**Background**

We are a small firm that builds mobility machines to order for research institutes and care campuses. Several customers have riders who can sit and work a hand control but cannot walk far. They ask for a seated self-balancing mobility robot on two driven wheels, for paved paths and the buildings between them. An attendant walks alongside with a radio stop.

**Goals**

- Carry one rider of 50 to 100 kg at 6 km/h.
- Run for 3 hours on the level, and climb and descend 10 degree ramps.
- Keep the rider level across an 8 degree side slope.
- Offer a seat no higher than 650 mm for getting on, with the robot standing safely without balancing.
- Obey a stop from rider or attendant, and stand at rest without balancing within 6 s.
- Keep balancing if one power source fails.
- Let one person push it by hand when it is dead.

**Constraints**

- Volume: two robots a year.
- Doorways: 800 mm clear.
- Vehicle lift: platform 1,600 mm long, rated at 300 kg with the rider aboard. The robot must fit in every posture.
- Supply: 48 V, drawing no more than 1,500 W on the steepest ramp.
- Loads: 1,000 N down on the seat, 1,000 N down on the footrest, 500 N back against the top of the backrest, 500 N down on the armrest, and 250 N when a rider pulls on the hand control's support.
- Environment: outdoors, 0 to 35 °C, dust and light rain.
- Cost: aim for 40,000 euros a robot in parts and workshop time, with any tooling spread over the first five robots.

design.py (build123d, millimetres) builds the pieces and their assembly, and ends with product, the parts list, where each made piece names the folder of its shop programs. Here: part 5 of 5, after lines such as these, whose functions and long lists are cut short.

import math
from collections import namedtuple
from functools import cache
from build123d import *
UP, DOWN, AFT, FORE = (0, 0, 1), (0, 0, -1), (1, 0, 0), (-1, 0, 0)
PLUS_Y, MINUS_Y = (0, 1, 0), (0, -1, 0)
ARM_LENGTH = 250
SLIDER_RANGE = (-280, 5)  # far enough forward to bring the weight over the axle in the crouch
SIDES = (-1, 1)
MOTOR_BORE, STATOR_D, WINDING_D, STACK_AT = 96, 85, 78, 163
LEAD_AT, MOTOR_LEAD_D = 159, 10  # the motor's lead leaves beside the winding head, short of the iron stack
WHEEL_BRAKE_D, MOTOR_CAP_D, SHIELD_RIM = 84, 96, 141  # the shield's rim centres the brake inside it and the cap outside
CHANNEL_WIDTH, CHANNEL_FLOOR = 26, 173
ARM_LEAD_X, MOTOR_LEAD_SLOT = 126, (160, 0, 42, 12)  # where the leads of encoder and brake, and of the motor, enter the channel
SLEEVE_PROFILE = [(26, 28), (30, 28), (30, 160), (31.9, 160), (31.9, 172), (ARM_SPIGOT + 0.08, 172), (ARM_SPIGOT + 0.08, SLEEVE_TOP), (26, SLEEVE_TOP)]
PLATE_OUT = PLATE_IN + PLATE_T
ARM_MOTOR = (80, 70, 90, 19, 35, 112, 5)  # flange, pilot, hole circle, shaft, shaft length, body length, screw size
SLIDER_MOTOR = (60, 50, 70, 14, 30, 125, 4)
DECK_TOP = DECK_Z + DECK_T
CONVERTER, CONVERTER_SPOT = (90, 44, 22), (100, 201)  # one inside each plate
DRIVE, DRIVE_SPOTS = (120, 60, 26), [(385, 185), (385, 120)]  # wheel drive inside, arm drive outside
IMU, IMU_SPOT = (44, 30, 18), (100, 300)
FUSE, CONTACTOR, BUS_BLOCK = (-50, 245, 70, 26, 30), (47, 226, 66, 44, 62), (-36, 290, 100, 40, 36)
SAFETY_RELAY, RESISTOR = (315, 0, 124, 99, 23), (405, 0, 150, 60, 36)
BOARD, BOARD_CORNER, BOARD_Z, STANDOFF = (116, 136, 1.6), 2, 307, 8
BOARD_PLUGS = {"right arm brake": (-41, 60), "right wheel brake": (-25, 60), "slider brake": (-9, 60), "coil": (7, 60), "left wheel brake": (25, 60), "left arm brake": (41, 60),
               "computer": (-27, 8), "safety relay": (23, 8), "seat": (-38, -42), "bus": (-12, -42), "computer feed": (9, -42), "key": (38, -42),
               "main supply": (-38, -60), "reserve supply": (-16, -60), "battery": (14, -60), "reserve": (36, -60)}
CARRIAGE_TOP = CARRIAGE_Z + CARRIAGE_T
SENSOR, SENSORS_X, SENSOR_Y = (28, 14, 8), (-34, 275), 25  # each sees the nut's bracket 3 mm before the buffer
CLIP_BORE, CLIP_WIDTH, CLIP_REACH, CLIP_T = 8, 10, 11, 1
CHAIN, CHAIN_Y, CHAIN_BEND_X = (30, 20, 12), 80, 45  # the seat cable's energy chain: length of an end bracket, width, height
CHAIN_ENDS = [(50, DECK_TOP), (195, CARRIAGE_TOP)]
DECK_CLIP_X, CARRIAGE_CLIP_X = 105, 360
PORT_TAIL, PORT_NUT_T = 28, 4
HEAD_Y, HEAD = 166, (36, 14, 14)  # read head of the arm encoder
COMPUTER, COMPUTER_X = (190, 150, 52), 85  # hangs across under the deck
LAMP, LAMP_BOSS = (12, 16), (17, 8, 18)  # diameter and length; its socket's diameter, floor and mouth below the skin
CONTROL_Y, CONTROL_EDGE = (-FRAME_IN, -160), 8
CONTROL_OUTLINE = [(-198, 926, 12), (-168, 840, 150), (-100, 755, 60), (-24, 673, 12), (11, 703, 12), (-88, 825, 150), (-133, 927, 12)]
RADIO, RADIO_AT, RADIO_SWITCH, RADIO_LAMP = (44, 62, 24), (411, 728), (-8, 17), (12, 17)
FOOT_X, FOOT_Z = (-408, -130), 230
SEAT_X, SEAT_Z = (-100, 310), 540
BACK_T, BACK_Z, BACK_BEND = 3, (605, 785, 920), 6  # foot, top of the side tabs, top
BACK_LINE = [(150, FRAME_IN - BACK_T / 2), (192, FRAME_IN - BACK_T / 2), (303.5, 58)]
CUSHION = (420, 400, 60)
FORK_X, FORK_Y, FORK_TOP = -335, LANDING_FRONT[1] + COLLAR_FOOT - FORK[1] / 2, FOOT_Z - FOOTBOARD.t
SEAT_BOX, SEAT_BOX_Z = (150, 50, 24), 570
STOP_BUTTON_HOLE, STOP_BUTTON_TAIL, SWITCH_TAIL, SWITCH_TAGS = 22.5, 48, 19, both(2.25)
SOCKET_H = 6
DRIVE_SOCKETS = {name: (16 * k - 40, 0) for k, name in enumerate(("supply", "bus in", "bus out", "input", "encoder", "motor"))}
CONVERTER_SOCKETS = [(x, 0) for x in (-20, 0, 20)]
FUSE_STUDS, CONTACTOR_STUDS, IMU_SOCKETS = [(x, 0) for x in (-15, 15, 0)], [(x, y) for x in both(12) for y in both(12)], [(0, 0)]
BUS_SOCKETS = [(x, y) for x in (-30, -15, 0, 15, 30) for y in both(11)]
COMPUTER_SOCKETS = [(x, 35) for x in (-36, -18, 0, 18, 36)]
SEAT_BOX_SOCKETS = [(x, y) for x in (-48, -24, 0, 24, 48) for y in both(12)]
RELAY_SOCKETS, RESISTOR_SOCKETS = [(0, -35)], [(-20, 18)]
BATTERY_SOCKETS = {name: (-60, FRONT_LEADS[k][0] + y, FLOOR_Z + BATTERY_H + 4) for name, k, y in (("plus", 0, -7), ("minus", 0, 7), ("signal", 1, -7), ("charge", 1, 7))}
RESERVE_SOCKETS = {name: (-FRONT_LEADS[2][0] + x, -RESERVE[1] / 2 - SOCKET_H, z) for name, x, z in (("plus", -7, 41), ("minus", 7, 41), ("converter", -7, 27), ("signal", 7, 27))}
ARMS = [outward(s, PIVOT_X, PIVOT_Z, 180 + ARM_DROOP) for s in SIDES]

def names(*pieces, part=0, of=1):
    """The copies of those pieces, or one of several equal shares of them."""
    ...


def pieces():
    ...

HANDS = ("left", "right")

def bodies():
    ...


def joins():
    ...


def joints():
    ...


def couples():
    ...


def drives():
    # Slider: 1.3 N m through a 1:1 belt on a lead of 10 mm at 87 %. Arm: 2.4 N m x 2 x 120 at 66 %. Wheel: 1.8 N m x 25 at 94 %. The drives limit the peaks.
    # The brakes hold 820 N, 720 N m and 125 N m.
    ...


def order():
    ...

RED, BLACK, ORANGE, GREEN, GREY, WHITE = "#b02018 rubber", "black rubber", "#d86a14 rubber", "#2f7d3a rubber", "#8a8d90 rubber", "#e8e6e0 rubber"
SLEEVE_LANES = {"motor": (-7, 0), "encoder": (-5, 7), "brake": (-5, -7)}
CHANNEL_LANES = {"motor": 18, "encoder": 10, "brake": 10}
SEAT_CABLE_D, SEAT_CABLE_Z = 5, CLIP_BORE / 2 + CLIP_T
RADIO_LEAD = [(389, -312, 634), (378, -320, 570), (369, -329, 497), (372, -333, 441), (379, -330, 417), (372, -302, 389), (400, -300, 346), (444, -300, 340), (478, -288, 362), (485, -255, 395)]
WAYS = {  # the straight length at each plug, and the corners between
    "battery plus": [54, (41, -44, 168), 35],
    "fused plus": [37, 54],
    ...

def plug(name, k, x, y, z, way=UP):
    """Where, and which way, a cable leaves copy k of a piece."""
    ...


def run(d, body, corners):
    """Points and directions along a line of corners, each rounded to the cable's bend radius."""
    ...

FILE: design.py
def leads():
    """Each cable's diameter, colour and body, and its two ends on that body."""
    on_top = lambda name, size, spots: lambda spot, k=0: plug(name, k, *spots[spot], size[-1] + SOCKET_H)
    drive, bus, converter = on_top("Servo drive", DRIVE, DRIVE_SOCKETS), on_top("Bus block", BUS_BLOCK, BUS_SOCKETS), on_top("Converter", CONVERTER, CONVERTER_SOCKETS)
    fuse, contactor, imu, computer = on_top("Fuse", FUSE, FUSE_STUDS), on_top("Contactor", CONTACTOR, CONTACTOR_STUDS), on_top("Inertial unit", IMU, IMU_SOCKETS), on_top("Computer", COMPUTER, COMPUTER_SOCKETS)
    relay, resistor, box = on_top("Safety relay", SAFETY_RELAY, RELAY_SOCKETS), on_top("Braking resistor", RESISTOR, RESISTOR_SOCKETS), on_top("Seat box", SEAT_BOX, SEAT_BOX_SOCKETS)
    battery = lambda name: Axis(BATTERY_SOCKETS[name], UP)
    reserve = lambda name: plug("Reserve battery", 0, *RESERVE_SOCKETS[name], MINUS_Y)
    board = lambda name: plug("Brake board", 0, *BOARD_PLUGS[name], BOARD[2])
    beside = lambda axis, *shift: Axis(axis.position + Vector(shift), axis.direction)
    servo = lambda name, size, k, y: plug(name, k, size[0] / 2 - 9, y, size[5] - 8)
    chassis = {
        "battery plus": (8, RED, battery("plus"), fuse(0)), "fused plus": (8, RED, fuse(1), contactor(0)),
        "switched plus": (8, RED, contactor(1), bus(7)), "battery minus": (8, BLACK, battery("minus"), bus(2)),
        "charge": (7, BLACK, battery("charge"), plug("Charge socket", 0, 0, 0, -PORT_TAIL, DOWN)),
        "battery signal": (4, GREEN, battery("signal"), board("battery")), "key": (4, GREY, board("key"), plug("Key switch", 0, 0, 0, -PORT_TAIL, DOWN)),
        "reserve plus": (5, RED, reserve("plus"), contactor(3)), "reserve minus": (5, BLACK, reserve("minus"), bus(8)), "reserve signal": (4, GREEN, reserve("signal"), board("reserve")),
        "converter plus": (3, RED, fuse(2), converter(0)), "converter minus": (3, BLACK, bus(0), converter(1)), "reserve converter": (4, GREY, reserve("converter"), converter(1, 1)),
        "main supply": (5, GREY, converter(2), board("main supply")), "reserve supply": (5, GREY, converter(2, 1), board("reserve supply")),
        "computer feed": (4, GREY, board("computer feed"), computer(1)), "computer": (6, BLACK, board("computer"), computer(3)),
        "safety relay": (6, GREY, board("safety relay"), relay(0)), "coil": (4, GREY, board("coil"), contactor(2)), "resistor": (6, BLACK, bus(4), resistor(0)),
        "slider feed": (6, BLACK, bus(5), drive("supply", 4)), "slider bus": (4, GREEN, board("bus"), drive("bus in", 4)),
        "slider motor": (6, ORANGE, drive("motor", 4), beside(servo("Slider servo", SLIDER_MOTOR, 0, -9), 0, -3, 0)),
        "slider encoder": (4, GREEN, drive("encoder", 4), servo("Slider servo", SLIDER_MOTOR, 0, 9)),
        "slider brake": (3, GREY, board("slider brake"), beside(servo("Slider servo", SLIDER_MOTOR, 0, -9), 0, 4, 0)),
        "front limit": (3, GREY, plug("Limit switch", 0, SENSOR[0] / 2, 0, 4, AFT), beside(drive("input", 4), 0, 0, 2)),
        "rear limit": (3, GREY, plug("Limit switch", 1, SENSOR[0] / 2, 0, 4, AFT), beside(drive("input", 4), 0, 0, -2)),
        "bus 1": (4, GREEN, drive("bus out", 4), drive("bus out", 0)), "bus 2": (4, GREEN, drive("bus in", 0), drive("bus in", 2)),
        "bus 3": (4, GREEN, drive("bus out", 2), drive("bus in", 3)), "bus 4": (4, GREEN, drive("bus out", 3), drive("bus in", 1)),
        "seat trunk": (SEAT_CABLE_D, BLACK, board("seat"), Axis((DECK_CLIP_X + CLIP_WIDTH, CHAIN_Y, DECK_TOP + SEAT_CABLE_Z), AFT))}
    for k, (s, hand) in enumerate(zip(SIDES, HANDS)):
        sleeve = lambda lane: plug("Cable sleeve", k, *SLEEVE_LANES[lane], SLEEVE_PROFILE[0][1], DOWN)
        chassis |= {
            f"{hand} wheel feed": (7, BLACK, bus((3, 9)[k]), drive("supply", k)), f"{hand} arm feed": (7, BLACK, bus((1, 6)[k]), drive("supply", k + 2)),
            f"{hand} inertial unit": (4, GREEN, imu(0, k), computer(4 * k)),
            f"{hand} arm motor": (7, ORANGE, drive("motor", k + 2), servo("Arm servo", ARM_MOTOR, k, 9 * s)), f"{hand} arm encoder": (4, GREEN, drive("encoder", k + 2), servo("Arm servo", ARM_MOTOR, k, -9 * s)),
            f"{hand} read head": (3, GREEN, plug("Read head", k, HEAD[0] / 2, 0, -HEAD[2] / 2, AFT), drive("input", k + 2)),
            f"{hand} arm brake": (3, GREY, board(f"{hand} arm brake"), plug("Arm brake", k, 50, 0, 80, AFT)),
            f"{hand} wheel motor": (7, ORANGE, drive("motor", k), sleeve("motor")), f"{hand} wheel encoder": (4, GREEN, drive("encoder", k), sleeve("encoder")),
            f"{hand} wheel brake": (3, GREY, board(f"{hand} wheel brake"), sleeve("brake"))}
    seat = {"seat riser": (SEAT_CABLE_D, BLACK, Axis((CARRIAGE_CLIP_X + CLIP_WIDTH, CHAIN_Y, CARRIAGE_TOP + SEAT_CABLE_Z), AFT), box(6)),
            "joystick": (3, GREY, plug("Joystick", 0, 0, 0, -18, DOWN), box(1)), "stop button": (4, GREY, plug("Stop button", 0, 0, 0, -STOP_BUTTON_TAIL, DOWN), box(9)),
            "radio": (3, WHITE, plug("Radio", 0, -RADIO[0] / 4, -RADIO[1] / 2, 6, MINUS_Y), box(2))}
    paired = {"start": ("Push switch", 0, SWITCH_TAIL, 5), "mode": ("Push switch", 1, SWITCH_TAIL, 7),
              "left lamp": ("Lamp", 0, LAMP[1], 0), "right lamp": ("Lamp", 1, LAMP[1], 8), "tail lamp": ("Lamp", 2, LAMP[1], 4)}
    for name, (piece, k, tail, spot) in paired.items():
        for core, colour, x in zip(("feed", "return"), (RED, BLACK), SWITCH_TAGS):
            seat[f"{name} {core}"] = (2, colour, plug(piece, k, x, 0, -tail, DOWN), beside(box(spot), 0, x, 0))
    return {name: (*lead, body) for body, table in (("chassis", chassis), ("seat", seat)) for name, lead in table.items()}


def arm_run(k, lane, d):
    """A wheel lead from the middle of the pivot's sleeve along the arm's channel to its motor, encoder or brake."""
    x, y = SLEEVE_LANES[lane]
    top, way = CHANNEL_FLOOR + CHANNEL_LANES[lane], [(x, y, PLATE_OUT)]
    if lane == "motor":
        way += [(x, y, top), (MOTOR_LEAD_SLOT[0] - 22, y, top), (MOTOR_LEAD_SLOT[0] + 11, y, LEAD_AT), (ARM_LENGTH - WINDING_D / 2, y, LEAD_AT)]
    else:
        level, radius = (122.5, 20) if lane == "encoder" else (128.5, WHEEL_BRAKE_D / 2)
        way += [(x, y, top), (ARM_LEAD_X - 40, y, top), (ARM_LEAD_X, y / 3, top), (ARM_LEAD_X, y / 3, level), (ARM_LENGTH - radius, 0, level)]
    return run(d, f"{HANDS[k]} arm", [Plane(ARMS[k]).from_local_coords(p) for p in way])


# Rails: the battery gives 48 V through the 100 A fuse on 16 mm2 cores; the charge socket feeds it with up to 30 A. The reserve battery stands on
#   the contactor's live side behind its own diode and 60 A fuse (6 mm2), and takes over without a break if the battery or its fuse opens.
#   The contactor switches the 48 V to the distribution block, which feeds the five drives (25 A, 60 A peak) and the braking resistor, each
#   through a 30 A fuse and two silicone cores of 2.5 mm2. Converter 1 hangs on the battery's 10 A fuse and converter 2 on the reserve's; each
#   gives 24 V, 6 A through a diode of the brake board (4.5 A drawn). Each load of the board has its own fuse; for the 5 ms that one takes to
#   clear, 4400 uF carry the computer, the stop circuit and the drives' logic. Each drive gives its encoders 5 V, and the seat box the joystick.
# Key: one pole wakes both batteries and the other tells the computer, whose relay on the board keeps them on until the robot is parked.
#   Both batteries report on the field bus; a warning from either, or the loss of one supply, starts a stop.
# Braking: charging ends at 90 %, which leaves 140 Wh, or 12 minutes down 10 degrees at full speed. If the battery refuses the current, the
#   resistor takes it for the stop that follows (3 kJ of its 15).
# Motors: wheels 13 A (37 A peak) from drives 1 and 2, through the pivots; arms 18 A (34 A peak) from drives 3 and 4; slider 10 A from drive 5.
# Encoders and sensors: each motor's encoder, each arm's read head and the two limit switches go to their own drive, and each inertial unit to the
#   computer. One cable runs from the brake board through all drives, with the field bus, 24 V and both channels of safe torque off.
# Brakes: wheels 0.75 A, arms 0.5 A and slider 0.3 A at 24 V, from transistors on the brake board, which the computer switches. The wheels' stay
#   lifted for 1 s after their command ends, in which the robot tips onto its landing wheels. A turned release lever tells the computer not to get up.
# Stop: the stop button's and the radio receiver's break contacts lie in series in the two channels of the safety relay. The computer is told at
#   once: it halts (1.2 s) while the seat runs forward, and crouches (1 s). After 4 s the relay itself opens both channels of safe torque off,
#   with them the contactor's coil (0.25 A) and the brakes, whatever the computer does; it closes again only if the contactor has dropped.
# The seat cable, eight cores for constant flexing, runs in the energy chain at 7.6 diameters' radius. It carries the two stop channels, and 24 V
#   and a bus of its own for the seat box, which serves joystick, push switches, radio and lamps. Balance does not hang on it: a break is a stop.
def cables():
    runs, table = {}, leads()
    for name, (d, _, start, end, body) in table.items():
        first, *corners, last = WAYS[name]
        runs[name] = run(d, body, [start.position, start.position + start.direction * first, *(RADIO_LEAD if name == "radio" else ()), *corners, end.position + end.direction * last, end.position])
    for k, hand in enumerate(HANDS):
        for lane in SLEEVE_LANES:
            runs[f"{hand} wheel {lane}"] += arm_run(k, lane, table[f"{hand} wheel {lane}"][0])
    (fixed, low), (moving, high) = CHAIN_ENDS

    def chain(over):
        """The chain's bend, so far over the deck and the carriage."""
        bend = [([CHAIN_BEND_X - (high - low) / 2, CHAIN_Y, (low + high) / 2 + over], UP), ([CHAIN_BEND_X, CHAIN_Y, high + over], AFT), ([moving, CHAIN_Y, high + over], AFT)]
        return [["chassis", [x, CHAIN_Y, low + over], list(FORE)] for x in (fixed, CHAIN_BEND_X)] + [["seat", at, list(way)] for at, way in bend]

    runs["seat trunk"] += chain(SEAT_CABLE_Z) + runs.pop("seat riser")
    links = {"d": CHAIN[2], "finish": "black plastic", "through": chain(CHAIN[2] / 2)}
    return [{"d": table[name][0], "finish": table[name][1], "through": through} for name, through in runs.items()] + [links]


if __name__ == "__main__":
    product = {
        "name": "Seated self-balancing mobility robot", "yearly": 2, "balances": True,
        "pieces": pieces(), "bodies": bodies(), "joins": joins(), "joints": joints(), "couples": couples(), "drives": drives(),
        "stops": [{"joint": "slider", "at": at, "between": ["Ball nut-1", buffer]} for at, buffer in zip(SLIDER_RANGE, names("Slider buffer"))],
        "rolls": {"along": [-1, 0, 0], "wheels": [["left wheel", "Tyre-1"], ["right wheel", "Tyre-2"]]},
        "tools": [{"on": "Seat pan-1", "at": [sum(SEAT_X) / 2, 0, SEAT_Z + CUSHION[2]], "payload_kg": 100}],
        "carries": [{"on": ["Seat pan-1"], "newtons": 1000}],
        "cables": cables(), "order": order(),
        "show": [{"move": {"slider": -215, "left arm": -7, "right arm": -7}, "seconds": 1.5},
                 {"move": {"slider": -90, "left arm": 25, "right arm": 25}, "seconds": 1},
                 {"move": {"roll": 700, "grip.tilt": 7}, "seconds": 1.5},
                 {"move": {"left arm": 7, "right arm": 42, "grip.tilt": 0}, "seconds": 0.6},
                 {"move": {"left arm": 25, "right arm": 25}, "seconds": 0.5},
                 {"move": {"slider": -215, "left arm": -7, "right arm": -7}, "seconds": 1}],
        "spec": {"grams": 150000, "volts": 48, "watts": 1500, "run_hours": 3,  # that power on a slope; the hours on the level, at about 400 W
                 "loads": [{"on": "Control arm-1", "newtons": 250, "way": list(AFT), "at": [CONTROL_OUTLINE[0][0], sum(CONTROL_Y) / 2, CONTROL_OUTLINE[0][1] - 15]},
                           {"on": "Armrest panel-1", "newtons": 500, "way": list(DOWN)},
                           {"on": "Back plate-1", "newtons": 500, "way": list(AFT), "at": [BACK_LINE[2][0], 0, BACK_Z[2] - 20]},
                           {"on": "Footboard-1", "newtons": 1000, "way": list(DOWN), "at": [FORK_X, 0, FOOT_Z]}]},
    }
